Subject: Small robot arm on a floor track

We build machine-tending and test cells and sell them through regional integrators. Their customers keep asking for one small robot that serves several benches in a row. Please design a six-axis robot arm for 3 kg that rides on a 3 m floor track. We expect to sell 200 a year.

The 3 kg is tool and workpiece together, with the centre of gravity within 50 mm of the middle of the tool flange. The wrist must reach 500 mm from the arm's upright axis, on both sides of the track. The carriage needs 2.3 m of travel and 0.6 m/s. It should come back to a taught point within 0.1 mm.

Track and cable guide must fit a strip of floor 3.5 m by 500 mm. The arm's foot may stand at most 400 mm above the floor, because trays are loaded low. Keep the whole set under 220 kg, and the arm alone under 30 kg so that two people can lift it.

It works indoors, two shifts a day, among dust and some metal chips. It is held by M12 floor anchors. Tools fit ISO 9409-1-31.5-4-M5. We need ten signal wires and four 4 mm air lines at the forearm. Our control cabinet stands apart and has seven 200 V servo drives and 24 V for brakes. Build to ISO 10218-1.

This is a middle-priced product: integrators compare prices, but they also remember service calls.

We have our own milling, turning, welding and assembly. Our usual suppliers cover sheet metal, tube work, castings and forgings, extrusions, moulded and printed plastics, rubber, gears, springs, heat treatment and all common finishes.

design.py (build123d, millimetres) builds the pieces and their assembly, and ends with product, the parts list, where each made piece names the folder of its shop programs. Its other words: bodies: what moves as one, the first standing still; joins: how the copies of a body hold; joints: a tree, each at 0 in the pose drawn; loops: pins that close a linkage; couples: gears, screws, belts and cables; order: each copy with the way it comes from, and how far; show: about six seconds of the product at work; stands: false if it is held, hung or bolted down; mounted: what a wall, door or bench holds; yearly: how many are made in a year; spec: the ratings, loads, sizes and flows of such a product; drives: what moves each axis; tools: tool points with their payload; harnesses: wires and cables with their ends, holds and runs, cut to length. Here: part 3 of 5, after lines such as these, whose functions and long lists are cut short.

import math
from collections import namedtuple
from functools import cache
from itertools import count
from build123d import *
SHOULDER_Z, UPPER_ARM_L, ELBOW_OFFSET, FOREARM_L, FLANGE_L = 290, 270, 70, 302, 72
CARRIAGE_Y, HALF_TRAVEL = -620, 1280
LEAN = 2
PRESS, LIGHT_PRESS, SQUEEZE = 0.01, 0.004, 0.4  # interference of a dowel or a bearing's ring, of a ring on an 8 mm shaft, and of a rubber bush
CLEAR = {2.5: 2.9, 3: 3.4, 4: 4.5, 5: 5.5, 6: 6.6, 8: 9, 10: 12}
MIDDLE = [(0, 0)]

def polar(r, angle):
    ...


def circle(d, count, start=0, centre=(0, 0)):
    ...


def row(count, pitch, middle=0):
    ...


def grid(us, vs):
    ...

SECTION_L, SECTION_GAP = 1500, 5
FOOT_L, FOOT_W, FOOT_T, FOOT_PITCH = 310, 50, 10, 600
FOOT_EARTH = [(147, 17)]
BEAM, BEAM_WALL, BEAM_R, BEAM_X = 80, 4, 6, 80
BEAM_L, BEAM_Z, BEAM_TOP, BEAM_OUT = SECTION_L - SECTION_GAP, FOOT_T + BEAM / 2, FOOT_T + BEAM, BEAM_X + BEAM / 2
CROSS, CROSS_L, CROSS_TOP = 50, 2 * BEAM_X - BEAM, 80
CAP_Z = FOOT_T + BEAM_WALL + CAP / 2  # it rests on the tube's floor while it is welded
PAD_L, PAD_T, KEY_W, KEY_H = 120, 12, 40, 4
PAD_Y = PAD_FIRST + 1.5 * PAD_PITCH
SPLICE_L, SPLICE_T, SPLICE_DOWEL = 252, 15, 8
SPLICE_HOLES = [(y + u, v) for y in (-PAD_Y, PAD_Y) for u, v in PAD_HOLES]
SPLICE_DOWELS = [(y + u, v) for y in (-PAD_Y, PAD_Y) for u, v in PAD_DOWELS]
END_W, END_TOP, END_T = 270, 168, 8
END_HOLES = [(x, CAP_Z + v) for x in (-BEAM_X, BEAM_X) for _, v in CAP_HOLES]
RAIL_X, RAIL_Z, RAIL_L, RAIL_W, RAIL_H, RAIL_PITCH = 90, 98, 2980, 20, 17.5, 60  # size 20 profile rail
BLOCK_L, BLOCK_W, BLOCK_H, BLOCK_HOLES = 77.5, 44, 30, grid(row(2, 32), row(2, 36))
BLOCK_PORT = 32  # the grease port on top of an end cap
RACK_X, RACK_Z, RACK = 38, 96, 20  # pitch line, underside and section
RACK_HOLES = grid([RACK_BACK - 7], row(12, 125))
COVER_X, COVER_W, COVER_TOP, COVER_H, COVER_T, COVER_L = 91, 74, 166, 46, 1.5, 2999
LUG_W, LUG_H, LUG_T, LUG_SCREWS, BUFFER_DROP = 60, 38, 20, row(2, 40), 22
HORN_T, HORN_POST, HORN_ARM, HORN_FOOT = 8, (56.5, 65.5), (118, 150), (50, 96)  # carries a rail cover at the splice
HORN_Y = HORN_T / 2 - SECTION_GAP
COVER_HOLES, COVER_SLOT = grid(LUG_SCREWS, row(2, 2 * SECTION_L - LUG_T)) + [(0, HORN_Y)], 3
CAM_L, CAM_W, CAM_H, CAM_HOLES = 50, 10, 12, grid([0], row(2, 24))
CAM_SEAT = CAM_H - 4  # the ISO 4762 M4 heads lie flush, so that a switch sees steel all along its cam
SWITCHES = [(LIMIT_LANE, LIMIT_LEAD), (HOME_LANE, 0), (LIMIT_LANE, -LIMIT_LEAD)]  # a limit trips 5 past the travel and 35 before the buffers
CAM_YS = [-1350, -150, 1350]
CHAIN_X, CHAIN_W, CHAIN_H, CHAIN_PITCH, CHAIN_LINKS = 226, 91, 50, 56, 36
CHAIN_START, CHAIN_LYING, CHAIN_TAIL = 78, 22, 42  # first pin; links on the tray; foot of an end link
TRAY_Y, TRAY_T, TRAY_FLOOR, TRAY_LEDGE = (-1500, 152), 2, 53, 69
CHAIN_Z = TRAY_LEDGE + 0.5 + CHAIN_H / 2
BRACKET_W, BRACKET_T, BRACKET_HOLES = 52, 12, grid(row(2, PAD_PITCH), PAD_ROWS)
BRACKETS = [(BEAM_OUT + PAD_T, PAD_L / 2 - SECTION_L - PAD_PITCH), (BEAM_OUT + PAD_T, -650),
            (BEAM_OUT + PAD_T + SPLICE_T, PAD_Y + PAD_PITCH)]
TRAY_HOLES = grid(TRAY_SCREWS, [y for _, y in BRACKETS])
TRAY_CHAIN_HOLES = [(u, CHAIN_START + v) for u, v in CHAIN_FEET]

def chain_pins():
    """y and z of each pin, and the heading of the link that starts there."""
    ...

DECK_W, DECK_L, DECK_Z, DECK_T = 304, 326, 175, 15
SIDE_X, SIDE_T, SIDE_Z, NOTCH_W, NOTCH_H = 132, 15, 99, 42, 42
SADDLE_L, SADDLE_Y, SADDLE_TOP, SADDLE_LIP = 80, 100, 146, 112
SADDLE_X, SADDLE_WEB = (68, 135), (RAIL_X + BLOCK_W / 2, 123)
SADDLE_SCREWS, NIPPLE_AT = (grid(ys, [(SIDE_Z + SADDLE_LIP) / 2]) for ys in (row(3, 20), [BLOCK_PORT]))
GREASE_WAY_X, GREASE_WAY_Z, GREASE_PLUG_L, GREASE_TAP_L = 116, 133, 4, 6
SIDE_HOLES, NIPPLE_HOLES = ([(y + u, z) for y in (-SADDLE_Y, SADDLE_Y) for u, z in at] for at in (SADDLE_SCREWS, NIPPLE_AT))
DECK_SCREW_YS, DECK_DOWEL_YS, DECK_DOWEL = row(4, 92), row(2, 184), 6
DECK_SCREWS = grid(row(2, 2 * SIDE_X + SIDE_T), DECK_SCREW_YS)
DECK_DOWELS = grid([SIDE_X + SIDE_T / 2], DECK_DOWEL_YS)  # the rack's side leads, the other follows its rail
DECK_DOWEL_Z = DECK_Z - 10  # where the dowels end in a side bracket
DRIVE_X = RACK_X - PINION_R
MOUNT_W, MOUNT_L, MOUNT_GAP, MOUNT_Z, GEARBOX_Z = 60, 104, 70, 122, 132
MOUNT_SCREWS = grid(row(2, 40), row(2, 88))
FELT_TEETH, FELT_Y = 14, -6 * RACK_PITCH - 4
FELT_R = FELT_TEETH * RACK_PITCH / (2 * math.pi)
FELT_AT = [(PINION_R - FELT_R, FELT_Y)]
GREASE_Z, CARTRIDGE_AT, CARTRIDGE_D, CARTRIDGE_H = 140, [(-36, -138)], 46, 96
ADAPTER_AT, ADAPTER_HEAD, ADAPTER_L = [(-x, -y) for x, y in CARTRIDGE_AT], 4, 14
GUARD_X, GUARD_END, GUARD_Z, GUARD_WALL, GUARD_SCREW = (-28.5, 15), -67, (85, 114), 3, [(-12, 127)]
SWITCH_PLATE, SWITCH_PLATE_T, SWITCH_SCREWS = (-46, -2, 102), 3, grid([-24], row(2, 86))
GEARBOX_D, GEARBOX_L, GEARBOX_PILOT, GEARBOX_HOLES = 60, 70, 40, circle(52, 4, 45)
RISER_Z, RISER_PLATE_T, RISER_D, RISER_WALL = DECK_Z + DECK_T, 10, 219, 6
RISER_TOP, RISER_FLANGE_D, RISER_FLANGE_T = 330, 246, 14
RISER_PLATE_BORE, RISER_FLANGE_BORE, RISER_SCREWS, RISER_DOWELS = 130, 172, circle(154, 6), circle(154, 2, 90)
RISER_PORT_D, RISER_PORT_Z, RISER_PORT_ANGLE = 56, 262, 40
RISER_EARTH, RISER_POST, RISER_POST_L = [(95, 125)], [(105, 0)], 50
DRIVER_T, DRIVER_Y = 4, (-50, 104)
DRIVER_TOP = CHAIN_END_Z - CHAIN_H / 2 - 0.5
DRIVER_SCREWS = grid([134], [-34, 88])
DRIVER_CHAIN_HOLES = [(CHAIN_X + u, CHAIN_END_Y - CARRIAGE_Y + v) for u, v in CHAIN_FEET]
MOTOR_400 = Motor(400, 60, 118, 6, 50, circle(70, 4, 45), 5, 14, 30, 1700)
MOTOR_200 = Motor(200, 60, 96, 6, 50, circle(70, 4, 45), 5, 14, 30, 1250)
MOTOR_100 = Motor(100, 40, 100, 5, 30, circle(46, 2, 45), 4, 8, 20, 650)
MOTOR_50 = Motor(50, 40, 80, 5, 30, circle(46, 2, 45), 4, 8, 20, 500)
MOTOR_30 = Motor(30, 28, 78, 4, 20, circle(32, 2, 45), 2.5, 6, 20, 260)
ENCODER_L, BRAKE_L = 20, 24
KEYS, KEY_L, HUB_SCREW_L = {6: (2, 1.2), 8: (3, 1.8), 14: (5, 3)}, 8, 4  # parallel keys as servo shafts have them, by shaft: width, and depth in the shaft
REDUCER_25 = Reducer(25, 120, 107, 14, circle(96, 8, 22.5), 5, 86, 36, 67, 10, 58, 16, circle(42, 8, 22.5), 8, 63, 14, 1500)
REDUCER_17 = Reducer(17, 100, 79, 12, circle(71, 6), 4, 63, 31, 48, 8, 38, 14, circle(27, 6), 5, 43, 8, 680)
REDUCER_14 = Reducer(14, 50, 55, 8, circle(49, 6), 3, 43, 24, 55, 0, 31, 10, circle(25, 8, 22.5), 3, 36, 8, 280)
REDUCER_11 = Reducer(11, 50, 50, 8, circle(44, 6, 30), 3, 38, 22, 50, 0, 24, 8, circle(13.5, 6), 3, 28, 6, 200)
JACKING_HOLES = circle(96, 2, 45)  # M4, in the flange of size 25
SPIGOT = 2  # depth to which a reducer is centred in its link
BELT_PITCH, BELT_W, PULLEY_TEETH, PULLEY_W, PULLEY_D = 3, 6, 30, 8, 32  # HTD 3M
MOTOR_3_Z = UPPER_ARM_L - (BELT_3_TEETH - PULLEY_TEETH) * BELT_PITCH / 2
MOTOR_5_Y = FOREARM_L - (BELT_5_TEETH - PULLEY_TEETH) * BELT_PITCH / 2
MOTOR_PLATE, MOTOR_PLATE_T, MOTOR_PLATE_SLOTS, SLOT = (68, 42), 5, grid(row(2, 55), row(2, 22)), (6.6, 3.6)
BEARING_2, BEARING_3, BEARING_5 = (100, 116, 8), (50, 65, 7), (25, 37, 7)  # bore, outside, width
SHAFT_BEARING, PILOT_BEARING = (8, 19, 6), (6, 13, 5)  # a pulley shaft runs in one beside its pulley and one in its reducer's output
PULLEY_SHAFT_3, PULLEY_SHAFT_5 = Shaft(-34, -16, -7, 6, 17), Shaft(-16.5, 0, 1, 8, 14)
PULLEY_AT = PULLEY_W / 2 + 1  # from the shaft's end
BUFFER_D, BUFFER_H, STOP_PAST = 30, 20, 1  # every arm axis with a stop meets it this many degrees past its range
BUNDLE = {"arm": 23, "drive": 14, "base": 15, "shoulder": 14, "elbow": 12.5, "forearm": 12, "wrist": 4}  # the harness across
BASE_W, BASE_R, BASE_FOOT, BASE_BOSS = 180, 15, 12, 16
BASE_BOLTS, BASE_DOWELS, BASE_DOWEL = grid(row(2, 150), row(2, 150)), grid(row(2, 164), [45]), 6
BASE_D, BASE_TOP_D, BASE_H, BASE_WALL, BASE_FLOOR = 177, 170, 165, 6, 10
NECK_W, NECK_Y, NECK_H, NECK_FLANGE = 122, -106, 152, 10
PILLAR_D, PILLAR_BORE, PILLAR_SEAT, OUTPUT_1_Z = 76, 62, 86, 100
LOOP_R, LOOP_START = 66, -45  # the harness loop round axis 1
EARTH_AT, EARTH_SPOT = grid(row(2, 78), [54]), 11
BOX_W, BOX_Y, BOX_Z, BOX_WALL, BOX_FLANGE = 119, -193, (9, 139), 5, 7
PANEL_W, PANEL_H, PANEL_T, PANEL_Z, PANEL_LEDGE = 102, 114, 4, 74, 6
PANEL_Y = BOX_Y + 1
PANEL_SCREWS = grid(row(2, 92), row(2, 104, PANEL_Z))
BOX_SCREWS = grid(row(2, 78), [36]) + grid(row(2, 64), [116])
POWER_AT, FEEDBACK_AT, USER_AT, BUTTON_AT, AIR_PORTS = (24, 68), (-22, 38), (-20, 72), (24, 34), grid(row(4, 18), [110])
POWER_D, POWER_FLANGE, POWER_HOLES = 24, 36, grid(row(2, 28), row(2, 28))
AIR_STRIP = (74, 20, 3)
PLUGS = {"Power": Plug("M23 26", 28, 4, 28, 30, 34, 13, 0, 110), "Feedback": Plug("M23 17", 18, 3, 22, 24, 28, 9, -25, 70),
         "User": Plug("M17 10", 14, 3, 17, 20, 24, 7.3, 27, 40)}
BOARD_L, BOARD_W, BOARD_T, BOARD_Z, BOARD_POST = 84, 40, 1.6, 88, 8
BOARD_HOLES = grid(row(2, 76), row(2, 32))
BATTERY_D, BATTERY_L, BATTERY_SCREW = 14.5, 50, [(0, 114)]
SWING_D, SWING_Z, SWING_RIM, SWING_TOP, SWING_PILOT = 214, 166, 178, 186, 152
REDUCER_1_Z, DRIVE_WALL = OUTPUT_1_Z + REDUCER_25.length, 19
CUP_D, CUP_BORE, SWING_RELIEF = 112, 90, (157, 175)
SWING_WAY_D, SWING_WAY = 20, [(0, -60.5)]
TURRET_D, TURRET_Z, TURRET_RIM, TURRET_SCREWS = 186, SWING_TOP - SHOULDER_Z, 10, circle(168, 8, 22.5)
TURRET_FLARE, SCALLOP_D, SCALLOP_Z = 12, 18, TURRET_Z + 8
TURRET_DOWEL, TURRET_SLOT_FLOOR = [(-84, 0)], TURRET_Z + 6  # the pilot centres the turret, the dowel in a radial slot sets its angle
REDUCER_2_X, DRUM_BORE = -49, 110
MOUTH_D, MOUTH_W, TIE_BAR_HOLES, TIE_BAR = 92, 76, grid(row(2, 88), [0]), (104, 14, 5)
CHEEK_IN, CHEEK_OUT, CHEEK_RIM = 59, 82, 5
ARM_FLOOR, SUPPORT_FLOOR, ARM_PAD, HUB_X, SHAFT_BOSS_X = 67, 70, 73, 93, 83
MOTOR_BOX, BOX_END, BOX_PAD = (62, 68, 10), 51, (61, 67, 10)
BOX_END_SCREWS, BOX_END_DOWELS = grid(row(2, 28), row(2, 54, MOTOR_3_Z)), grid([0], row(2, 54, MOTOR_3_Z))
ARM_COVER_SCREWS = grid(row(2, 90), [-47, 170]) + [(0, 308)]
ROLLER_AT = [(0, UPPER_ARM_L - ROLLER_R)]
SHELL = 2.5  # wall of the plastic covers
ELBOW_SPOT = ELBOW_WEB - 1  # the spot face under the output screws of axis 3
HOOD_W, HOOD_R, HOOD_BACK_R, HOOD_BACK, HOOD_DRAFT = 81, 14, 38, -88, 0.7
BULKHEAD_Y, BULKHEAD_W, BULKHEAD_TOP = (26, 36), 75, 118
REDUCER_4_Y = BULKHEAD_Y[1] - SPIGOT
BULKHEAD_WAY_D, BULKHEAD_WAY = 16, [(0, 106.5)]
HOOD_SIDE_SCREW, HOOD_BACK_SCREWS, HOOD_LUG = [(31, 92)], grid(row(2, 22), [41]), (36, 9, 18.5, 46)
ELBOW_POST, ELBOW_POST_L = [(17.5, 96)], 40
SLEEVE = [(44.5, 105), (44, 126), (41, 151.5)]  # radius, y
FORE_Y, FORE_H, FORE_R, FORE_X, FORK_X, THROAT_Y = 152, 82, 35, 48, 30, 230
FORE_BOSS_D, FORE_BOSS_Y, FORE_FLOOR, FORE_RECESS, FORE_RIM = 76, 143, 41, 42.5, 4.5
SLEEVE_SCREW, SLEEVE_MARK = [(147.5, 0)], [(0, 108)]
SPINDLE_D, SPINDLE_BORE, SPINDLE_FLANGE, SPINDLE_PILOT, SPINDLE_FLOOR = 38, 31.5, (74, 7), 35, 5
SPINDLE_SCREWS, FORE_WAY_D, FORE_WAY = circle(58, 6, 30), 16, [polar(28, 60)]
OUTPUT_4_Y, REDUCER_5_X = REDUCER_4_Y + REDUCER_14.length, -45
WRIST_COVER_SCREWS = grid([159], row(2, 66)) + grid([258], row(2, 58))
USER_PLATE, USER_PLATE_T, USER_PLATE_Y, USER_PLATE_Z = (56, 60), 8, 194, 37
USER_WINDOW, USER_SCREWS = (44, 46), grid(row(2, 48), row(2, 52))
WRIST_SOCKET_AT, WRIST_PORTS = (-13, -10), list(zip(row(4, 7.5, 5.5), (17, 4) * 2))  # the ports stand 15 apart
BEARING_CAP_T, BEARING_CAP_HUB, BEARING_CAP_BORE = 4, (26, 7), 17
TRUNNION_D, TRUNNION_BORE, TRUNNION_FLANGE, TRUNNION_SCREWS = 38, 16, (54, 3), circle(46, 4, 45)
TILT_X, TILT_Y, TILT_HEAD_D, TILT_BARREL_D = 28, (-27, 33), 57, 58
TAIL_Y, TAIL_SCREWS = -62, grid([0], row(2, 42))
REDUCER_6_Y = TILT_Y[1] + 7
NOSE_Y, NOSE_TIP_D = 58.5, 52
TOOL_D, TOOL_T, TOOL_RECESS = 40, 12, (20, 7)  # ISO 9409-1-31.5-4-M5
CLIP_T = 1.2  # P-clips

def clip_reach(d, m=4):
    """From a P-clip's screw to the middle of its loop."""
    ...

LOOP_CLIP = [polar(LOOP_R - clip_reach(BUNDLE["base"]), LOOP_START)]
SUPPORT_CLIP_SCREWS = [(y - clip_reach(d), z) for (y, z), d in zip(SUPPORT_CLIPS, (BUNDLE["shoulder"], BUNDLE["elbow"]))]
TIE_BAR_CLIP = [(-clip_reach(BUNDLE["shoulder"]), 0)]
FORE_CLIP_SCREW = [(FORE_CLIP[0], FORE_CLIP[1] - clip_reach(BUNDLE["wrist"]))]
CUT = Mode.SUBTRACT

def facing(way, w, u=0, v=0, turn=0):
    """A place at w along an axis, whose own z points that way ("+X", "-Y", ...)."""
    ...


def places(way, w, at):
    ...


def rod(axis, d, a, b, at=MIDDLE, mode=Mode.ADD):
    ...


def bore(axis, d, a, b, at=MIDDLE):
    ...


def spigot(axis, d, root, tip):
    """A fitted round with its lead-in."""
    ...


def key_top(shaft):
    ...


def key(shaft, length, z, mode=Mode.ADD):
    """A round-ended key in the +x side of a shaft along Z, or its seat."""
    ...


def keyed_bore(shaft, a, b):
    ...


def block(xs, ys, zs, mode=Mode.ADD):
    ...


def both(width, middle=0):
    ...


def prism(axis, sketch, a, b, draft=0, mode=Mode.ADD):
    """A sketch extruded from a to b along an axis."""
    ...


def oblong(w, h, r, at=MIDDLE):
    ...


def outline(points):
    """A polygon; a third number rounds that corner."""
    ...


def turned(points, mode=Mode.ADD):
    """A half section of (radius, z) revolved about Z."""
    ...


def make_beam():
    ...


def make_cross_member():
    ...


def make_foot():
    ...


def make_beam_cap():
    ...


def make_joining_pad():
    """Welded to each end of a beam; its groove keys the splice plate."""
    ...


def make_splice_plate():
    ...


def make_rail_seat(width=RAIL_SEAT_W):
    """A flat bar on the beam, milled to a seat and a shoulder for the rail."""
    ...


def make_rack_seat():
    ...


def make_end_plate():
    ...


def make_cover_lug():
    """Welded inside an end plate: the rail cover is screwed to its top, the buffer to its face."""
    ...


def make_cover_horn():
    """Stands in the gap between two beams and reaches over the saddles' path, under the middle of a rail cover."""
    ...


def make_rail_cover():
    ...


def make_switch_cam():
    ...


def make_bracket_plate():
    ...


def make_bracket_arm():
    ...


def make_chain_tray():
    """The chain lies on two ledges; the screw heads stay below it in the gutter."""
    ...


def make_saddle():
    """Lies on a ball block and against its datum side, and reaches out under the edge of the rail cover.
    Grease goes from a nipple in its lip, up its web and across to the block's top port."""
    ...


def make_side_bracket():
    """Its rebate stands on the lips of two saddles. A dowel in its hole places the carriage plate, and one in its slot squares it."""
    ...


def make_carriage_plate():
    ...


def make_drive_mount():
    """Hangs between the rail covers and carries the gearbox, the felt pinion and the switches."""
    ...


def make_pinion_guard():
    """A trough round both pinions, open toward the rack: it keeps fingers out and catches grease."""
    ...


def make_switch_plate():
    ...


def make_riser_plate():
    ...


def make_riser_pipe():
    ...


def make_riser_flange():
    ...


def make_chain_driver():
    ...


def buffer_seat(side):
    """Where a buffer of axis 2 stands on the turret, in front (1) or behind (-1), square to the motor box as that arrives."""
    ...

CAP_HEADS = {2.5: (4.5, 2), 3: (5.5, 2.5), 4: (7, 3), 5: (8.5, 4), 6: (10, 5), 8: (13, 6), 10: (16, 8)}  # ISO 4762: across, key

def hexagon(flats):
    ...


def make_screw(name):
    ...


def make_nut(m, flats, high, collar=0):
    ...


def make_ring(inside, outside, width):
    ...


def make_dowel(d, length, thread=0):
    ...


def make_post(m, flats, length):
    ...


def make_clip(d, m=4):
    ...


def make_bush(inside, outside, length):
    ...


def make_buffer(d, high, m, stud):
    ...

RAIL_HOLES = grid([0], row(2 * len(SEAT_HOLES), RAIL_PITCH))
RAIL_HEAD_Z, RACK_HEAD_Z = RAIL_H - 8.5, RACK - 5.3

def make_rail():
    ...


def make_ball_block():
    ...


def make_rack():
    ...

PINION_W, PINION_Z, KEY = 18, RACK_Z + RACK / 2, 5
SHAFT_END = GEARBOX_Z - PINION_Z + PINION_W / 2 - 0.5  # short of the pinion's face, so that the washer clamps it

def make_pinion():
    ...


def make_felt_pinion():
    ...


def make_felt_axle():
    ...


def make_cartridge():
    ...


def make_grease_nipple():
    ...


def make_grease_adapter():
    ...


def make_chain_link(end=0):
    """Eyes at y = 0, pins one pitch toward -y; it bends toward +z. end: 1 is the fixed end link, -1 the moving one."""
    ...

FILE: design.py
# ================================================================ bought: motors and gearing
# A servo's face lies on z = 0 and its shaft points up; brake and encoder follow behind the stator.
def motor_frame(m):
    """The square frame, relieved at its corners for the screws."""
    with BuildSketch() as frame:
        Rectangle(m.side, m.side)
        reach = math.hypot(*m.holes[0])
        with PolarLocations(reach + 10, 4, 45):
            SlotCenterToCenter(20, CAP_HEADS[m.screw][0] + 1, mode=CUT)
    return frame.sketch


def stator_end(m):
    return ENCODER_L + BRAKE_L - m.length


def motor_socket(m):
    """Where the cable is plugged in: in the cap's side on the large servos, in its end on the others; the smallest has leads."""
    if m.side == 28:
        return facing("+X", m.side / 2, 0, 1.5 - TILT_Y[1])
    return facing("+Y", m.side / 3, 0, 14 - m.length) if m.side == 60 else facing("-Z", -m.length)


def power_socket(m):
    """The track's servo has a socket of its own for phases and brake, in the side of the brake."""
    return facing("+Y", m.side / 2, 0, stator_end(m) - 15)


def make_stator(m):
    with BuildPart() as stator:
        prism("Z", oblong(m.side, m.side, m.side / 7), -m.ear, 0)
        prism("Z", motor_frame(m), -m.ear, stator_end(m))
        spigot("Z", m.pilot - 0.02, 0, 2.5)
        bore("Z", CLEAR[m.screw], -m.ear, 0, m.holes)
        bore("Z", m.side / 2 + 0.8, -m.ear - 2, stator_end(m) + 4)
        bore("Z", m.shaft + 0.1, 3, stator_end(m))
    return stator.part


def make_rotor(m):
    with BuildPart() as rotor:
        rod("Z", m.shaft, 11 - m.length, m.reach)
        rod("Z", m.side / 2, -m.ear - 2.1, stator_end(m) + 4.1)  # magnets
        rod("Z", 0.65 * m.side, stator_end(m) - 4, stator_end(m) - 6)  # brake disc
        rod("Z", m.side / 2, 11 - m.length, 12 - m.length)  # code disc
        if m is not MOTOR_400:  # whose plain shaft is clamped
            key(m.shaft, 0.6 * m.reach, 0.7 * m.reach - 0.5)
    return rotor.part


def make_brake(m):
    with BuildPart() as brake:
        prism("Z", motor_frame(m), stator_end(m), stator_end(m) - BRAKE_L)
        bore("Z", 0.65 * m.side + 1, stator_end(m) - 3.8, stator_end(m) - 6.2)
        bore("Z", m.shaft + 1, 0, -m.length)
        if m is MOTOR_400:
            with Locations(power_socket(m)):
                Box(13.4, 7.4, 13, mode=CUT)  # Micro-Fit 2x4
    return brake.part


def make_encoder(m):
    with BuildPart() as encoder:
        turned([(0, -m.length), (m.side / 3, -m.length, 2), (m.side / 3, ENCODER_L - m.length), (0, ENCODER_L - m.length)])
        bore("Z", m.side / 2 + 1, 10 - m.length, 0)
        if m.side > 28:
            with Locations(motor_socket(m)):
                Box(10.4 if m is MOTOR_400 else 19.4, 7.4, 13, mode=CUT)  # Micro-Fit 2x3 or 2x6
    return encoder.part


def cup_floor(r):
    return r.length - r.out_t


def hub_screw_z(r):
    return 7 if r.back else 9

def make_reducer_housing(r):
    """The circular spline, with the outer ring of the crossed roller bearing and its lip seal."""
    with BuildPart() as housing:
        rod("Z", r.d - 0.02, 0, r.flange)
        rod("Z", r.nose, r.flange, r.length - 3.5)
        if r.back:
            spigot("Z", r.pilot - 0.02, 0, -r.back)
        bore("Z", r.cup + 0.6, -r.back, cup_floor(r) + 0.1)
        bore("Z", r.out + 0.2, 0, r.length)
        bore("Z", r.out + 4.1, cup_floor(r) + 1.45, cup_floor(r) + 3.55)
        bore("Z", CLEAR[r.screw], 0, r.flange, r.holes)
        if r is REDUCER_25:
            bore("Z", 4, 0, r.flange, JACKING_HOLES)
    return housing.part


def make_flexspline(r):
    """The thin cup, on the output flange that is the bearing's inner ring."""
    with BuildPart() as output:
        rod("Z", r.cup, -r.back + 0.5, cup_floor(r))
        bore("Z", r.cup - 1, -r.back, cup_floor(r) - 0.6)
        spigot("Z", r.out - 0.02, cup_floor(r), r.length)
        rod("Z", r.out + 4, cup_floor(r) + 1.5, cup_floor(r) + 3.5)  # the ring of crossed rollers
        bore("Z", r.out_screw, r.length, cup_floor(r) + 1, r.out_holes)
        if r.shaft == SHAFT_BEARING[0]:
            bore("Z", PILOT_BEARING[1] - PRESS, 0, cup_floor(r) + PILOT_BEARING[2])
            bore("Z", PILOT_BEARING[1] - 2, 0, cup_floor(r) + PILOT_BEARING[2] + 1)
    return output.part


def make_wave_generator(r):
    with BuildPart() as generator:
        rod("Z", r.cup - 1.3, 1 - r.back, 7 - 0.6 * r.back)
        rod("Z", 2 * (key_top(r.shaft) + HUB_SCREW_L), 1, hub_screw_z(r) + 3)
        keyed_bore(r.shaft, -r.back, r.length)
        bore("X", 3, 0, r.cup / 2, [(0, hub_screw_z(r))])
    return generator.part


def make_gearbox_housing():
    with BuildPart() as housing:
        rod("Z", GEARBOX_D - 0.2, 0, 24 - GEARBOX_L)
        prism("Z", oblong(GEARBOX_D, GEARBOX_D, 6), 24 - GEARBOX_L, -GEARBOX_L)
        spigot("Z", GEARBOX_PILOT - 0.02, 0, 3)
        bore("Z", 17.1, 3, -GEARBOX_L)
        bore("Z", MOTOR_400.pilot, -18, -GEARBOX_L)  # ring gear
        bore("Z", 5, 0, -9, GEARBOX_HOLES)
        bore("Z", 5, -GEARBOX_L, 12 - GEARBOX_L, MOTOR_400.holes)
    return housing.part


def make_planet_carrier():
    shoulder = GEARBOX_Z - PINION_Z - PINION_W / 2
    with BuildPart() as carrier:
        rod("Z", 46, -18.1, -26)
        rod("Z", 21.6, -26, -38, circle(27.6, 3))  # planets
        rod("Z", 17, -26, shoulder)
        rod("Z", MOTOR_400.shaft - 0.02, shoulder, SHAFT_END)
        block((0, MOTOR_400.shaft / 2 + 2), both(KEY), (shoulder + 1, SHAFT_END - 0.5))
        bore("Z", 5, SHAFT_END, SHAFT_END - 12.5)  # DIN 332 centre hole
    return carrier.part


def make_sun_gear():
    with BuildPart() as sun:
        rod("Z", 5.4, -26.1, -39)
        rod("Z", 30, -38.5, 5 - GEARBOX_L)  # slit clamp hub
        bore("Z", MOTOR_400.shaft, MOTOR_400.reach - GEARBOX_L, -GEARBOX_L)
        block(both(1), (0, 15), (20 - GEARBOX_L, -GEARBOX_L), CUT)
    return sun.part


PULLEY_R = PULLEY_TEETH * BELT_PITCH / (2 * math.pi)
BELT_LAND, BELT_BACK, BELT_TOOTH = 0.38, 0.8, 1.15


def make_pulley(flanged):
    rim, step = PULLEY_R - BELT_LAND, 360 / PULLEY_TEETH
    teeth = [polar(rim - depth, step * (k + f)) for k in range(PULLEY_TEETH) for f, depth in ((-0.37, 0), (-0.18, 1.3), (0.18, 1.3), (0.37, 0))]
    with BuildPart() as pulley:
        prism("Z", outline(teeth), *both(PULLEY_W))
        for side in (-1, 1) * flanged:
            rod("Z", PULLEY_D, side * (BELT_W / 2 + 0.3), side * PULLEY_W / 2)
        keyed_bore(MOTOR_50.shaft, *both(PULLEY_W))
        bore("X", 3, 0, PULLEY_D)
    return pulley.part


def make_belt(teeth):
    run, wrap = (teeth - PULLEY_TEETH) * BELT_PITCH / 2, math.pi * PULLEY_R

    def along(s, depth):
        back, s = divmod(s, run + wrap)
        u, v = polar(PULLEY_R - BELT_LAND - depth, 90 - math.degrees(max(s - run, 0) / PULLEY_R))
        return (run - min(s, run) - u, -v) if back else (min(s, run) + u, v)

    inside = [along((k + f) * BELT_PITCH, depth) for k in range(teeth) for f, depth in ((0.16, 0), (0.35, BELT_TOOTH), (0.65, BELT_TOOTH), (0.84, 0))]
    with BuildPart() as belt:
        with BuildSketch():
            with Locations((run / 2, 0)):
                SlotCenterToCenter(run, 2 * (PULLEY_R + BELT_BACK))
            Polygon(*inside[::-1], align=None, mode=CUT)
        extrude(amount=BELT_W / 2, both=True)
    return belt.part


# ================================================================ bought: electrics and air
SOCKET_BACK, SWITCH_L, SWITCH_Z, ELBOW_OUTLET = 8, 45, CROSS_TOP + CAM_H + 1, (10, 5)
POWER_PINS, FEEDBACK_PINS, USER_PINS = circle(19, 15) + circle(12, 9) + circle(4, 2), circle(12, 11) + circle(6, 6), circle(8, 10)


def make_socket(thread, pins):
    """A round panel socket that screws into its plate, with solder cups behind."""
    with BuildPart() as socket:
        rod("Z", thread, -SOCKET_BACK, 0)
        prism("Z", hexagon(thread + 3), 0, 3)
        rod("Z", thread - 2, 3, 7)
        bore("Z", thread - 4, 4, 7)
        bore("Z", 1, 0, 4, pins)
    return socket.part


def make_power_socket():
    with BuildPart() as socket:
        prism("Z", oblong(POWER_FLANGE, POWER_FLANGE, 4), 0, 2)
        rod("Z", POWER_D, -SOCKET_BACK, 0)
        rod("Z", POWER_D + 4, 2, 10)
        bore("Z", POWER_D, 4, 10)
        bore("Z", 1.5, 0, 4, POWER_PINS)
        bore("Z", CLEAR[3], 0, 2, POWER_HOLES)
    return socket.part


def make_plug(p):
    """Coupling nut, angled shell and gland; the shell clamps the cable's screen all round."""
    with BuildPart() as plug:
        turned([(p.thread / 2, p.foot), (p.d / 2 + 2, p.foot), (p.d / 2 + 2, p.foot + 9, 1), (p.d / 2, p.foot + 9),
                (p.d / 2, p.high + p.d / 2, 3), (0, p.high + p.d / 2), (0, p.foot + 6), (p.thread / 2, p.foot + 6)])
        rod("X", p.cable + 4, 0, p.reach, [(0, p.high)])
        prism("X", Pos(0, p.high) * hexagon(p.cable + 6), p.reach - 9, p.reach - 2)
    return plug.part


def make_socket_cap(p):
    """Seals the forearm's socket until a tool is plugged in."""
    with BuildPart() as cap:
        turned([(p.thread / 2, p.foot), (p.d / 2, p.foot), (p.d / 2, p.foot + 6, 1), (0, p.foot + 6), (0, p.foot + 4.5), (p.thread / 2, p.foot + 4.5)])
    return cap.part


def make_brake_button():
    """The plunger lies 3 below its guard collar."""
    with BuildPart() as button:
        turned([(0, -SOCKET_BACK - 6), (6, -SOCKET_BACK - 6), (6, 0), (9, 0), (9, 7, 1), (6.5, 7), (6.5, 2), (5, 2), (5, 4, 1), (0, 4)])
    return button.part


def make_air_union():
    with BuildPart() as union:
        rod("Z", 8, -SOCKET_BACK, 0)
        prism("Z", hexagon(11), 0, 4)
        rod("Z", 9, 4, 7)
        bore("Z", 4, 0, 7)
        bore("Z", 2.5, -SOCKET_BACK, 0)
    return union.part


def make_elbow_fitting():
    reach, high = ELBOW_OUTLET
    with BuildPart() as fitting:
        rod("Z", 5, -3.5, 0)
        rod("Z", 8, 0, high + 4)
        rod("X", 5, 0, reach, [(0, high)])
        bore("Z", 2.5, -3.5, high + 1.5)
        bore("X", 2, 0, reach, [(0, high)])
    return fitting.part


def make_proximity_switch():
    with BuildPart() as switch:
        rod("Z", 8, 0, SWITCH_L - 8)
        rod("Z", 6.5, SWITCH_L - 8, SWITCH_L)
    return switch.part


def make_battery():
    with BuildPart() as battery:
        rod("Y", BATTERY_D, *both(BATTERY_L))
        fillet(battery.edges().filter_by(GeomType.CIRCLE), 1)
    return battery.part


# ================================================================ where each copy stands
FLOOR = Location()
RACK_SIDE = Rot(0, 0, 180)
CARRIAGE = Pos(0, CARRIAGE_Y, 0)
DECK = CARRIAGE * RACK_SIDE
DRIVE = DECK * Pos(DRIVE_X, 0, 0)
BASE = CARRIAGE * Pos(0, 0, RISER_TOP)
SHOULDER = BASE * Pos(0, 0, SHOULDER_Z)
UPPER = SHOULDER * Rot(LEAN, 0, 0)
ELBOW = UPPER * Pos(0, 0, UPPER_ARM_L) * Rot(-LEAN, 0, 0)
FORE = ELBOW * Pos(0, 0, ELBOW_OFFSET)
WRIST = FORE * Pos(0, FOREARM_L, 0)
PANEL = BASE * facing("-Y", PANEL_Y)
USER = FORE * Pos(0, USER_PLATE_Y, USER_PLATE_Z)
GEARBOX = DRIVE * facing("-Z", GEARBOX_Z)
MOTORS = {  # axis: size, the body that carries it, place; 7 is the track
    1: (MOTOR_200, "turret", BASE * facing("-Z", REDUCER_1_Z + DRIVE_WALL)),
    2: (MOTOR_200, "turret", SHOULDER * facing("-X", REDUCER_2_X + DRIVE_WALL, turn=180)),
    3: (MOTOR_100, "upper arm", UPPER * facing("-X", -ARM_PAD, 0, MOTOR_3_Z, -90)),
    4: (MOTOR_50, "elbow", FORE * facing("+Y", BULKHEAD_Y[0], turn=-90)),
    5: (MOTOR_50, "forearm", FORE * facing("-X", -FORE_FLOOR, MOTOR_5_Y)),
    6: (MOTOR_30, "wrist", WRIST * facing("+Y", TILT_Y[1] - 1.5)),
    7: (MOTOR_400, "carriage", GEARBOX * Pos(0, 0, -GEARBOX_L) * Rot(0, 0, 90)),
}
REDUCERS = {  # axis: size, the bodies of its input and its output, place
    1: (REDUCER_25, "rotor 1", "carriage", BASE * facing("-Z", REDUCER_1_Z)),
    2: (REDUCER_25, "rotor 2", "upper arm", SHOULDER * facing("-X", REDUCER_2_X, turn=90)),
    3: (REDUCER_17, "input 3", "elbow", UPPER * facing("+X", -CHEEK_IN, 0, UPPER_ARM_L)),
    4: (REDUCER_14, "rotor 4", "forearm", FORE * facing("+Y", REDUCER_4_Y)),
    5: (REDUCER_14, "input 5", "wrist", WRIST * facing("+X", REDUCER_5_X)),
    6: (REDUCER_11, "rotor 6", "flange", WRIST * facing("+Y", REDUCER_6_Y)),
}
INPUTS = {k: at * Rot(0, 0, {2: 90, 4: -90, 5: -90}.get(k, 0)) for k, (*_, at) in REDUCERS.items()}  # where each key points
BELTS = {3: PULLEY_SHAFT_3, 5: PULLEY_SHAFT_5}
PLACES, BODY_OF, SCREWS = {}, {}, {}


def place(name, body, frame, spots=(FLOOR,)):
    for at in spots:
        PLACES.setdefault(name, []).append(frame * at)
        BODY_OF[f"{name}-{len(PLACES[name])}"] = body


def screw(name, size, body, frame, spots):
    SCREWS[name] = size if " " in size else "ISO4762 " + size
    place(name, body, frame, spots)


def sides(x, at):
    return places("-X", -x, at) + places("+X", x, at)


def clip(name, body, frame, m=4):
    place(name, body, frame)
    screw(name + " screw", f"M{m}x{2 * m}", body, frame, [Pos(0, 0, 2 * CLIP_T)])


SECTIONS = row(2, SECTION_L)
FEET = [y for middle in SECTIONS for y in row(3, FOOT_PITCH, middle)]
for end, middle in zip((-1, 1), SECTIONS):
    place("Beam", "frame", FLOOR, [Pos(x, middle + end * SECTION_GAP / 2, BEAM_Z) for x in (-BEAM_X, BEAM_X)])
    place("Beam cap", "frame", FLOOR, places("+-"[end > 0] + "Y", end * SECTION_L, grid((-BEAM_X, BEAM_X), [CAP_Z])))
    place("Joining pad", "frame", FLOOR, sides(BEAM_OUT, grid((end * (SECTION_L - PAD_L / 2), end * PAD_Y), [BEAM_Z])))
    place("Rail seat", "frame", Pos(0, middle, BEAM_TOP))
    place("Rack seat", "frame", Pos(0, middle, BEAM_TOP) * RACK_SIDE)
    place("Rack", "frame", Pos(0, middle, RACK_Z) * RACK_SIDE)
    screw("Rack screw", "M5x20", "frame", PLACES["Rack"][-1], places("+Z", RACK_HEAD_Z, RACK_HOLES))
    place("End plate", "frame", facing("-Y", end * (SECTION_L + END_T / 2) + END_T / 2))
    screw("End screw", "ISO7380 M6x16", "frame", FLOOR, places("-+"[end > 0] + "Y", end * (SECTION_L + END_T), END_HOLES))
    place("Cover lug", "frame", FLOOR, [Pos(x, end * (SECTION_L - LUG_T / 2), COVER_TOP - COVER_T) for x in (-COVER_X, COVER_X)])
    place("Buffer", "frame", FLOOR, places("+-"[end > 0] + "Y", end * (SECTION_L - LUG_T), grid((-COVER_X, COVER_X), [COVER_TOP - COVER_T - BUFFER_DROP])))
place("Joining pad", "frame", facing("+X", BEAM_OUT, BRACKETS[1][1], BEAM_Z))
place("Beam cap", "frame", FLOOR, places("-Y", -SECTION_GAP, grid((-BEAM_X, BEAM_X), [CAP_Z])))
place("Cover horn", "frame", Pos(0, HORN_Y, 0), [turn * facing("-Y", HORN_T / 2) for turn in (RACK_SIDE, FLOOR)])
screw("Horn screw", "ISO7380 M6x16", "frame", FLOOR, places("+Y", HORN_T - SECTION_GAP, END_HOLES))
place("Foot", "frame", FLOOR, [Pos(0, y, 0) for y in FEET])
place("Frame earth washer", "frame", PLACES["Foot"][3], places("+Z", FOOT_T, FOOT_EARTH))
screw("Frame earth screw", "M6x10", "frame", PLACES["Foot"][3], places("+Z", FOOT_T + 1.6, FOOT_EARTH))
place("Cross member", "frame", FLOOR, [Pos(0, y, CROSS_TOP - CROSS / 2) * RACK_SIDE for y in FEET])
place("Splice plate", "frame", FLOOR, sides(BEAM_OUT + PAD_T, [(0, BEAM_Z)]))
place("Splice dowel", "frame", FLOOR, sides(BEAM_OUT + 1, [(y, BEAM_Z) for y, _ in SPLICE_DOWELS]))
for k, splice in enumerate(PLACES["Splice plate"]):  # a tray bracket's screws take four holes of the far plate
    screw("Splice screw", "M8x16", "frame", splice, places("+Z", SPLICE_T - 8, [at for at in SPLICE_HOLES if not k or at[0] < PAD_Y]))
for x in (-RAIL_X, RAIL_X):
    place("Rail", "frame", Pos(x, 0, RAIL_Z))
    screw("Rail screw", "M5x16", "frame", Pos(x, 0, RAIL_Z), places("+Z", RAIL_HEAD_Z, RAIL_HOLES))
for x in (-COVER_X, COVER_X):
    place("Rail cover", "frame", Pos(x, 0, COVER_TOP))
    screw("Rail cover screw", "ISO7380 M4x8", "frame", Pos(x, 0, COVER_TOP), places("+Z", 0, COVER_HOLES))
for (x, _), y in zip(SWITCHES, CAM_YS):
    place("Switch cam", "frame", Pos(-x, y, CROSS_TOP))
    screw("Cam screw", "M4x12", "frame", PLACES["Switch cam"][-1], places("+Z", CAM_SEAT, CAM_HOLES))
for (x, y), name, size in zip(BRACKETS, ("Bracket screw", "Bracket screw", "Long bracket screw"), ("M8x20", "M8x20", "M8x35")):
    place("Bracket plate", "frame", facing("+X", x, y, BEAM_Z))
    place("Bracket arm", "frame", Pos(x + BRACKET_T, y, TRAY_FLOOR))
    screw(name, size, "frame", facing("+X", x, y, BEAM_Z), places("+Z", BRACKET_T, BRACKET_HOLES))
TRAY = Pos(CHAIN_X, 0, 0)
place("Chain tray", "frame", TRAY)
screw("Tray screw", "ISO7380 M6x10", "frame", TRAY, places("+Z", TRAY_FLOOR + TRAY_T, TRAY_HOLES))
place("Fixed chain end", "frame", Pos(CHAIN_X, CHAIN_START + CHAIN_PITCH, CHAIN_Z))
for k, (y, z, heading) in enumerate(chain_pins(), 1):
    place(*(("Chain link", f"chain link {k}") if k <= CHAIN_LINKS else ("Moving chain end", "carriage")), Pos(CHAIN_X, y, z) * Rot(-heading, 0, 0))
for body, frame, z, t, at in (("frame", TRAY, TRAY_LEDGE, TRAY_T, TRAY_CHAIN_HOLES), ("carriage", CARRIAGE, DRIVER_TOP, DRIVER_T, DRIVER_CHAIN_HOLES)):
    screw("Chain screw", "M5x20", body, frame, places("+Z", z + 6, at))
    place("Chain nut", body, frame, places("-Z", z - t, at))

for turn in (180, 0):
    half = CARRIAGE * Rot(0, 0, turn)
    for y in (-SADDLE_Y, SADDLE_Y):
        place("Ball block", "carriage", half * Pos(RAIL_X, y, RAIL_Z))
        place("Saddle", "carriage", half * Pos(0, y, 0))
        place("Grease nipple", "carriage", PLACES["Saddle"][-1], places("+X", SADDLE_X[1], NIPPLE_AT))
        screw("Grease plug", f"ISO4026 M4x{GREASE_PLUG_L}", "carriage", PLACES["Saddle"][-1],
              [facing("-Z", SIDE_Z, GREASE_WAY_X, BLOCK_PORT), facing("+X", SADDLE_WEB[1], BLOCK_PORT, GREASE_WAY_Z)])
        screw("Block screw", "M5x16", "carriage", half * Pos(RAIL_X, y, RAIL_Z), places("+Z", BLOCK_H + 11, BLOCK_HOLES))
    place("Side bracket", "carriage", half * Pos(SIDE_X, 0, 0))
    screw("Side screw", "M6x16", "carriage", half, places("+X", SIDE_X + SIDE_T - 6.5, SIDE_HOLES))
place("Carriage plate", "carriage", DECK * Pos(0, 0, DECK_Z))
screw("Carriage screw", "M6x20", "carriage", CARRIAGE, places("+Z", RISER_Z - 7, DECK_SCREWS))
place("Carriage dowel", "carriage", DECK, places("+Z", DECK_DOWEL_Z, DECK_DOWELS) + places("+Z", DECK_Z, RISER_DOWELS))
place("Drive mount", "carriage", DRIVE)
screw("Mount screw", "M6x20", "carriage", DRIVE, places("+Z", RISER_Z - 7, MOUNT_SCREWS))
place("Gearbox housing", "carriage", GEARBOX)
place("Planet carrier", "pinion", GEARBOX)
place("Sun gear", "rotor 7", GEARBOX)
screw("Gearbox screw", "M5x12", "carriage", DRIVE, places("-Z", MOUNT_Z + 5, GEARBOX_HOLES))
place("Pinion", "pinion", DRIVE * Pos(0, 0, PINION_Z))
place("Pinion washer", "pinion", DRIVE * facing("-Z", PINION_Z - PINION_W / 2))
screw("Pinion screw", "M5x10", "pinion", PLACES["Pinion washer"][0], [Pos(0, 0, 2)])
place("Pinion guard", "carriage", DRIVE)
screw("Guard screw", "M4x10", "carriage", DRIVE, [facing(way, y, *GUARD_SCREW[0]) for way, y in zip(("-Y", "+Y"), both(MOUNT_L + 2 * GUARD_WALL))])
place("Felt axle", "carriage", DRIVE, places("+Z", MOUNT_Z, FELT_AT))
place("Felt pinion", "felt pinion", DRIVE * facing("+Z", PINION_Z, *FELT_AT[0], math.degrees(-FELT_Y / FELT_R)))
place("Grease elbow", "carriage", DRIVE * facing("-Y", -MOUNT_L / 2, FELT_AT[0][0], GREASE_Z, 180))
place("Grease adapter", "carriage", CARRIAGE, places("+Z", RISER_Z + RISER_PLATE_T, ADAPTER_AT))
place("Grease cartridge", "carriage", PLACES["Grease adapter"][0] * Pos(0, 0, ADAPTER_HEAD))
place("Switch plate", "carriage", DECK * Pos(0, 0, MOUNT_Z - SWITCH_PLATE_T))
screw("Switch plate screw", "M4x10", "carriage", DRIVE, places("-Z", MOUNT_Z - SWITCH_PLATE_T, SWITCH_SCREWS))
place("Proximity switch", "carriage", DECK, places("+Z", SWITCH_Z, SWITCHES))
place("Switch nut", "carriage", DECK, places("+Z", MOUNT_Z, SWITCHES) + places("-Z", MOUNT_Z - SWITCH_PLATE_T, SWITCHES))
place("Riser plate", "carriage", CARRIAGE * Pos(0, 0, RISER_Z))
place("Riser pipe", "carriage", CARRIAGE * facing("+Z", RISER_Z + RISER_PLATE_T, turn=RISER_PORT_ANGLE))
place("Port bush", "carriage", PLACES["Riser pipe"][0] * facing("+X", RISER_D / 2 - 12, 0, RISER_PORT_Z - RISER_Z - RISER_PLATE_T))
place("Riser flange", "carriage", BASE * Pos(0, 0, -RISER_FLANGE_T))
screw("Riser screw", "M8x25", "carriage", CARRIAGE, places("+Z", RISER_Z + RISER_PLATE_T, RISER_SCREWS))
place("Chain driver", "carriage", CARRIAGE)
screw("Driver screw", "M6x12", "carriage", CARRIAGE, places("+Z", RISER_Z + RISER_PLATE_T + DRIVER_T, DRIVER_SCREWS))
place("Riser post", "carriage", BASE, places("+Z", 0, RISER_POST))
clip("Riser clip", "carriage", PLACES["Riser post"][0] * Pos(0, 0, RISER_POST_L), 6)
place("Frame earth washer", "carriage", CARRIAGE, places("+Z", RISER_Z + RISER_PLATE_T, RISER_EARTH))
screw("Frame earth screw", "M6x10", "carriage", PLACES["Frame earth washer"][1], [Pos(0, 0, 1.6)])

for k, (m, body, at) in MOTORS.items():
    for part in ("stator", "brake", "encoder"):
        place(f"Motor {k} {part}", body, at)
    place(f"Motor {k} rotor", f"rotor {k}", at)
    length = {1: 14, 2: 14, 4: 12, 7: 16}.get(k, 10)
    screw(f"Motor {k} screw", f"M{m.screw}x{length}", body, at, places("-Z", -m.ear, m.holes))
REDUCER_SCREWS = {  # axis: where the heads bear and the length, for the flange's screws, then for the output's
    1: ("+Z", 0, 25, PILLAR_SEAT - OUTPUT_1_Z, 25), 2: ("+Z", 0, 25, REDUCER_25.length - REDUCER_2_X - HUB_X, 20),
    3: ("+Z", 0, 20, REDUCER_17.length - CHEEK_IN - ELBOW_SPOT, 20),
    4: ("+Z", 0, 14, -SPINDLE_FLOOR, 12), 5: ("-Z", -REDUCER_14.flange - BEARING_CAP_T, 20, -3.5, 10),
    6: ("+Z", NOSE_Y - 4 - REDUCER_6_Y - REDUCER_11.flange, 30, SPIGOT + TOOL_RECESS[1] - TOOL_T, 8),
}
for k, (r, driven, output, at) in REDUCERS.items():
    way, lift, length, grip, out_length = REDUCER_SCREWS[k]
    turned_out = at * Rot(0, 0, -LEAN * (k in (2, 3)))
    place(f"Reducer {k} housing", MOTORS[k][1], at)
    place(f"Reducer {k} flexspline", output, turned_out)
    place(f"Reducer {k} wave generator", driven, INPUTS[k])
    screw(f"Reducer {k} screw", f"M{r.screw}x{length}", MOTORS[k][1], at, places(way, r.flange + lift, r.holes))
    screw(f"Output {k} screw", f"M{r.out_screw}x{out_length}", output, turned_out, places("+Z", r.length - grip, r.out_holes))
    screw("Hub screw", f"ISO4026 M3x{HUB_SCREW_L}", driven, INPUTS[k], [facing("+X", key_top(r.shaft) + HUB_SCREW_L, 0, hub_screw_z(r))])
for k, shaft in BELTS.items():
    _, body, motor = MOTORS[k]
    driven = INPUTS[k] * Pos(0, 0, shaft.end + PULLEY_AT)
    driver = motor * Pos(0, 0, abs(driven.position.X - motor.position.X))
    place("Motor plate", body, motor)
    screw("Motor plate screw", "M3x10", body, motor, places("+Z", MOTOR_PLATE_T, MOTOR_PLATE_SLOTS))
    place(f"Belt {k}", body, driver)
    place(f"Pulley shaft {k}", f"input {k}", INPUTS[k])
    place("Shaft key", f"input {k}", FLOOR, [driven, INPUTS[k] * Pos(0, 0, shaft.key)])
    for name, turning, at in (("Motor pulley", f"rotor {k}", driver), ("Plain pulley", f"input {k}", driven)):
        place(name, turning, at)
        screw("Pulley screw", "ISO4026 M3x6", turning, at, [facing("+X", key_top(MOTOR_50.shaft) + 6)])
    for name, outer, z in (("Shaft bearing", body, shaft.collar - SHAFT_BEARING[2]), ("Pilot bearing", REDUCERS[k][2], shaft.pilot)):
        place(f"{name} inner", f"input {k}", INPUTS[k] * Pos(0, 0, z))
        place(f"{name} outer", outer, INPUTS[k] * Pos(0, 0, z))
for k, inner, outer, at in ((2, "turret", "upper arm", SHOULDER * facing("+X", CHEEK_IN)), (3, "elbow", "upper arm", ELBOW * facing("+X", CHEEK_IN)),
                            (5, "forearm", "wrist", WRIST * facing("+X", TILT_X - BEARING_5[2]))):
    place(f"Support bearing {k} inner", inner, at)
    place(f"Support bearing {k} outer", outer, at)

BOX_WALL_IN = BASE * facing("-Y", NECK_Y - BOX_FLANGE)
place("Base", "carriage", BASE)
place("Base dowel", "carriage", BASE, places("+Z", -10, BASE_DOWELS))
place("Base washer", "carriage", BASE, places("+Z", BASE_BOSS, BASE_BOLTS))
screw("Base bolt", "M10x30", "carriage", BASE, places("+Z", BASE_BOSS + 2, BASE_BOLTS))
place("Stop pad", "carriage", BASE * Pos(0, 0, NECK_H))
clip("Loop clip", "carriage", BASE * facing("+Z", BASE_FLOOR, *LOOP_CLIP[0], LOOP_START))
place("Connector box", "carriage", BASE)
screw("Box screw", "M5x16", "carriage", BOX_WALL_IN, places("+Z", -1, BOX_SCREWS))
place("Earth washer", "carriage", BOX_WALL_IN, places("+Z", -1, EARTH_AT))
screw("Earth screw", "M4x6", "carriage", BOX_WALL_IN, places("+Z", -0.2, EARTH_AT))
place("Board post", "carriage", BOX_WALL_IN * Pos(0, BOARD_Z), places("+Z", 0, BOARD_HOLES))
place("Encoder board", "carriage", BOX_WALL_IN * Pos(0, BOARD_Z, BOARD_POST))
screw("Board screw", "M3x6", "carriage", PLACES["Encoder board"][0], places("+Z", BOARD_T, BOARD_HOLES))
clip("Battery clip", "carriage", BOX_WALL_IN * facing("+Z", 0, *BATTERY_SCREW[0], 90))
place("Battery", "carriage", PLACES["Battery clip"][0] * Pos(clip_reach(BATTERY_D), 0, BATTERY_D / 2 + CLIP_T))
place("Connector plate", "carriage", PANEL * Pos(0, 0, -PANEL_T))
screw("Connector plate screw", "ISO7380 M3x10", "carriage", PANEL, places("+Z", 0, PANEL_SCREWS))
for name, at in (("Power socket", [POWER_AT]), ("Feedback socket", [FEEDBACK_AT]), ("User socket", [USER_AT]), ("Brake button", [BUTTON_AT]), ("Air strip", MIDDLE)):
    place(name, "carriage", PANEL, places("+Z", 0, at))
place("Air union", "carriage", PANEL, places("+Z", AIR_STRIP[2], AIR_PORTS))
for name, p in PLUGS.items():
    place(f"{name} plug", "carriage", PLACES[f"{name} socket"][0] * Rot(0, 0, p.turn))
screw("Socket screw", "ISO7380 M3x6", "carriage", PLACES["Power socket"][0], places("+Z", 2, POWER_HOLES))

place("Swing plate", "turret", BASE)
place("Swing bush", "turret", BASE, places("+Z", SWING_RELIEF[1], SWING_WAY))
clip("Loop clip", "turret", BASE * facing("-Z", REDUCER_1_Z - REDUCER_25.flange, *polar(math.hypot(*JACKING_HOLES[0]), LOOP_START), -LOOP_START))
place("Turret dowel", "turret", BASE, places("+Z", SWING_TOP - 11, TURRET_DOWEL))
place("Shoulder buffer", "turret", SHOULDER, [buffer_seat(side) for side in (-1, 1)])
place("Turret", "turret", SHOULDER)
screw("Turret screw", "M5x20", "turret", SHOULDER, places("+Z", SCALLOP_Z, TURRET_SCREWS))
place("Tie bar", "turret", SHOULDER * facing("+X", CHEEK_IN + BEARING_2[2]))
screw("Tie bar screw", "M3x10", "turret", PLACES["Tie bar"][0], places("+Z", TIE_BAR[2], TIE_BAR_HOLES))

clip("Shoulder clip", "turret", PLACES["Tie bar"][0] * facing("+Z", TIE_BAR[2], *TIE_BAR_CLIP[0]))

place("Upper arm", "upper arm", UPPER)
place("Support cheek", "upper arm", UPPER)
place("Cheek dowel", "upper arm", UPPER, places("+X", BOX_END - 8, BOX_END_DOWELS))
screw("Cheek screw", "M5x25", "upper arm", UPPER, places("+X", SUPPORT_FLOOR - 5, BOX_END_SCREWS))
place("Stop roller", "upper arm", UPPER, places("-X", CHEEK_IN, ROLLER_AT))
screw("Roller screw", "ISO7380 M8x16", "upper arm", UPPER, places("+X", SUPPORT_FLOOR - 5, ROLLER_AT))
clip("Shoulder clip", "upper arm", UPPER * facing("+X", SUPPORT_FLOOR, *SUPPORT_CLIP_SCREWS[0]))
clip("Elbow clip", "upper arm", UPPER * facing("+X", SUPPORT_FLOOR, *SUPPORT_CLIP_SCREWS[1]))
place("Arm cover", "upper arm", UPPER, [facing("-X", -CHEEK_OUT, turn=180), facing("+X", CHEEK_OUT)])
screw("Arm cover screw", "M3x8", "upper arm", UPPER, sides(CHEEK_OUT + SHELL, ARM_COVER_SCREWS))

place("Elbow housing", "elbow", ELBOW)
place("Elbow post", "elbow", ELBOW, places("-Y", BULKHEAD_Y[0] + 1, ELBOW_POST))
clip("Elbow clip", "elbow", PLACES["Elbow post"][0] * Pos(0, 0, ELBOW_POST_L))
place("Coil bush", "elbow", ELBOW, places("+Y", BULKHEAD_Y[0] + 1, BULKHEAD_WAY))
place("Elbow cover", "elbow", ELBOW)
screw("Elbow cover screw", "ISO7380 M3x8", "elbow", ELBOW, sides(HOOD_W / 2, HOOD_SIDE_SCREW) + places("-Y", HOOD_BACK, HOOD_BACK_SCREWS))

place("Spindle", "forearm", FORE * facing("+Y", 0))
screw("Spindle screw", "M4x12", "forearm", FORE, places("-Y", FORE_BOSS_Y - SPINDLE_FLANGE[1] + 4, SPINDLE_SCREWS))
place("Neck sleeve", "forearm", FORE * facing("+Y", 0))
screw("Sleeve screw", "ISO7380 M3x8", "forearm", FORE, sides(SLEEVE[2][0] - 0.5, SLEEVE_SCREW))
place("Forearm", "forearm", FORE)
place("Coil bush", "forearm", FORE, places("+Y", FORE_BOSS_Y, FORE_WAY) + places("-Y", FORE_BOSS_Y, FORE_WAY))
place("Throat plug", "forearm", FORE * facing("+Y", THROAT_Y))
place("User plate", "forearm", USER)
screw("User plate screw", "ISO7380 M3x12", "forearm", USER, places("+Z", USER_PLATE_T, USER_SCREWS))
place("User socket", "forearm", USER, places("+Z", USER_PLATE_T, [WRIST_SOCKET_AT]))
place("Socket cap", "forearm", PLACES["User socket"][1])
place("Air elbow", "forearm", USER, [facing("-Z", 0, u, v, 90) for u, v in WRIST_PORTS])
place("Bearing cap", "forearm", WRIST * facing("-X", REDUCER_5_X))
place("Trunnion", "forearm", WRIST * facing("+X", 0))
screw("Trunnion screw", "M3x10", "forearm", WRIST, places("+X", FORE_FLOOR + TRUNNION_FLANGE[1], TRUNNION_SCREWS))
clip("Wrist clip", "forearm", FORE * facing("+X", FORE_RECESS, *FORE_CLIP_SCREW[0], 90))
place("Wrist cover", "forearm", FORE, sides(FORE_X, MIDDLE))
screw("Wrist cover screw", "M3x8", "forearm", FORE, sides(FORE_X + SHELL, WRIST_COVER_SCREWS))

place("Tilting housing", "wrist", WRIST)
place("Lead guide", "wrist", WRIST * facing("+X", 0))
place("Motor cap", "wrist", WRIST)
screw("Motor cap screw", "M3x8", "wrist", WRIST, places("-Y", TILT_Y[0] - SHELL, TAIL_SCREWS))
place("Motor flange", "wrist", WRIST * facing("+Y", 0))
place("Nose ring", "wrist", WRIST * facing("+Y", 0))
place("Tool flange", "flange", WRIST * facing("+Y", 0))


def copies(name, piece):
    return [at * piece for at in PLACES[name]]


def screws(name):
    return copies(name, make_screw(SCREWS[name]))


if __name__ == "__main__":
    assembly = Compound(children=[
        *copies("Beam", make_beam()),  # Beam
        *copies("Beam cap", make_beam_cap()),  # Beam cap
        *copies("Joining pad", make_joining_pad()),  # Joining pad
        *copies("Rail seat", make_rail_seat()),  # Rail seat
        *copies("Rack seat", make_rack_seat()),  # Rack seat
        *copies("Rack", make_rack()),  # Rack
        *screws("Rack screw"),  # Rack screw
        *copies("End plate", make_end_plate()),  # End plate
        *screws("End screw"),  # End screw
        *copies("Cover lug", make_cover_lug()),  # Cover lug
        *copies("Buffer", make_buffer(BUFFER_D, BUFFER_H, 8, 18)),  # Buffer
        *copies("Cover horn", make_cover_horn()),  # Cover horn
        *screws("Horn screw"),  # Horn screw
        *copies("Foot", make_foot()),  # Foot
        *copies("Frame earth washer", make_ring(6.4, 11, 1.6)),  # Frame earth washer
        *screws("Frame earth screw"),  # Frame earth screw
        *copies("Cross member", make_cross_member()),  # Cross member
        *copies("Splice plate", make_splice_plate()),  # Splice plate
        *copies("Splice dowel", make_dowel(SPLICE_DOWEL + PRESS, 24, 5)),  # Splice dowel
        *screws("Splice screw"),  # Splice screw
        *copies("Rail", make_rail()),  # Rail
        *screws("Rail screw"),  # Rail screw
        *copies("Rail cover", make_rail_cover()),  # Rail cover
        *screws("Rail cover screw"),  # Rail cover screw
        *copies("Switch cam", make_switch_cam()),  # Switch cam
        *screws("Cam screw"),  # Cam screw
        *copies("Bracket plate", make_bracket_plate()),  # Bracket plate
        *copies("Bracket arm", make_bracket_arm()),  # Bracket arm
        *screws("Bracket screw"),  # Bracket screw
        *screws("Long bracket screw"),  # Long bracket screw
        PLACES["Chain tray"][0] * make_chain_tray(),  # Chain tray-1
        *screws("Tray screw"),  # Tray screw
        PLACES["Fixed chain end"][0] * make_chain_link(1),  # Fixed chain end-1
        *copies("Chain link", make_chain_link()),  # Chain link
        PLACES["Moving chain end"][0] * make_chain_link(-1),  # Moving chain end-1
        *screws("Chain screw"),  # Chain screw
        *copies("Chain nut", make_nut(5, 8, 4.7, 1.5)),  # Chain nut
        *copies("Ball block", make_ball_block()),  # Ball block
        *copies("Saddle", make_saddle()),  # Saddle
        *copies("Grease nipple", make_grease_nipple()),  # Grease nipple
        *screws("Grease plug"),  # Grease plug
        *screws("Block screw"),  # Block screw
        *copies("Side bracket", make_side_bracket()),  # Side bracket
        *screws("Side screw"),  # Side screw
        PLACES["Carriage plate"][0] * make_carriage_plate(),  # Carriage plate-1
        *screws("Carriage screw"),  # Carriage screw
        *copies("Carriage dowel", make_dowel(DECK_DOWEL + PRESS, 24, 4)),  # Carriage dowel
        PLACES["Drive mount"][0] * make_drive_mount(),  # Drive mount-1
        *screws("Mount screw"),  # Mount screw
        PLACES["Gearbox housing"][0] * make_gearbox_housing(),  # Gearbox housing-1
        PLACES["Planet carrier"][0] * make_planet_carrier(),  # Planet carrier-1
        PLACES["Sun gear"][0] * make_sun_gear(),  # Sun gear-1
        *screws("Gearbox screw"),  # Gearbox screw
        PLACES["Pinion"][0] * make_pinion(),  # Pinion-1
        PLACES["Pinion washer"][0] * make_ring(5.5, 18, 2),  # Pinion washer-1
        *screws("Pinion screw"),  # Pinion screw
        PLACES["Pinion guard"][0] * make_pinion_guard(),  # Pinion guard-1
        *screws("Guard screw"),  # Guard screw
        PLACES["Felt axle"][0] * make_felt_axle(),  # Felt axle-1
        PLACES["Felt pinion"][0] * make_felt_pinion(),  # Felt pinion-1
        PLACES["Grease elbow"][0] * make_elbow_fitting(),  # Grease elbow-1
        PLACES["Grease adapter"][0] * make_grease_adapter(),  # Grease adapter-1
        PLACES["Grease cartridge"][0] * make_cartridge(),  # Grease cartridge-1
        PLACES["Switch plate"][0] * make_switch_plate(),  # Switch plate-1
        *screws("Switch plate screw"),  # Switch plate screw
        *copies("Proximity switch", make_proximity_switch()),  # Proximity switch
        *copies("Switch nut", make_nut(8, 13, 4)),  # Switch nut
        PLACES["Riser plate"][0] * make_riser_plate(),  # Riser plate-1
        PLACES["Riser pipe"][0] * make_riser_pipe(),  # Riser pipe-1
        PLACES["Port bush"][0] * make_bush(BUNDLE["drive"], RISER_PORT_D, 14),  # Port bush-1
        PLACES["Riser flange"][0] * make_riser_flange(),  # Riser flange-1
        *screws("Riser screw"),  # Riser screw
        PLACES["Chain driver"][0] * make_chain_driver(),  # Chain driver-1
        *screws("Driver screw"),  # Driver screw
        PLACES["Riser post"][0] * make_post(6, 10, RISER_POST_L),  # Riser post-1
        PLACES["Riser clip"][0] * make_clip(BUNDLE["arm"], 6),  # Riser clip-1
        *screws("Riser clip screw"),  # Riser clip screw
        PLACES["Motor 1 stator"][0] * make_stator(MOTOR_200),  # Motor 1 stator-1
        PLACES["Motor 1 brake"][0] * make_brake(MOTOR_200),  # Motor 1 brake-1
        PLACES["Motor 1 encoder"][0] * make_encoder(MOTOR_200),  # Motor 1 encoder-1
        PLACES["Motor 1 rotor"][0] * make_rotor(MOTOR_200),  # Motor 1 rotor-1
        *screws("Motor 1 screw"),  # Motor 1 screw
        PLACES["Motor 2 stator"][0] * make_stator(MOTOR_200),  # Motor 2 stator-1
        PLACES["Motor 2 brake"][0] * make_brake(MOTOR_200),  # Motor 2 brake-1
        PLACES["Motor 2 encoder"][0] * make_encoder(MOTOR_200),  # Motor 2 encoder-1
        PLACES["Motor 2 rotor"][0] * make_rotor(MOTOR_200),  # Motor 2 rotor-1
        *screws("Motor 2 screw"),  # Motor 2 screw
        PLACES["Motor 3 stator"][0] * make_stator(MOTOR_100),  # Motor 3 stator-1
        PLACES["Motor 3 brake"][0] * make_brake(MOTOR_100),  # Motor 3 brake-1
        PLACES["Motor 3 encoder"][0] * make_encoder(MOTOR_100),  # Motor 3 encoder-1
        PLACES["Motor 3 rotor"][0] * make_rotor(MOTOR_100),  # Motor 3 rotor-1
        *screws("Motor 3 screw"),  # Motor 3 screw
        PLACES["Motor 4 stator"][0] * make_stator(MOTOR_50),  # Motor 4 stator-1
        PLACES["Motor 4 brake"][0] * make_brake(MOTOR_50),  # Motor 4 brake-1
        PLACES["Motor 4 encoder"][0] * make_encoder(MOTOR_50),  # Motor 4 encoder-1
        PLACES["Motor 4 rotor"][0] * make_rotor(MOTOR_50),  # Motor 4 rotor-1
        *screws("Motor 4 screw"),  # Motor 4 screw
        PLACES["Motor 5 stator"][0] * make_stator(MOTOR_50),  # Motor 5 stator-1
        PLACES["Motor 5 brake"][0] * make_brake(MOTOR_50),  # Motor 5 brake-1
        PLACES["Motor 5 encoder"][0] * make_encoder(MOTOR_50),  # Motor 5 encoder-1
        PLACES["Motor 5 rotor"][0] * make_rotor(MOTOR_50),  # Motor 5 rotor-1
        *screws("Motor 5 screw"),  # Motor 5 screw
        PLACES["Motor 6 stator"][0] * make_stator(MOTOR_30),  # Motor 6 stator-1
        PLACES["Motor 6 brake"][0] * make_brake(MOTOR_30),  # Motor 6 brake-1
        PLACES["Motor 6 encoder"][0] * make_encoder(MOTOR_30),  # Motor 6 encoder-1
        PLACES["Motor 6 rotor"][0] * make_rotor(MOTOR_30),  # Motor 6 rotor-1
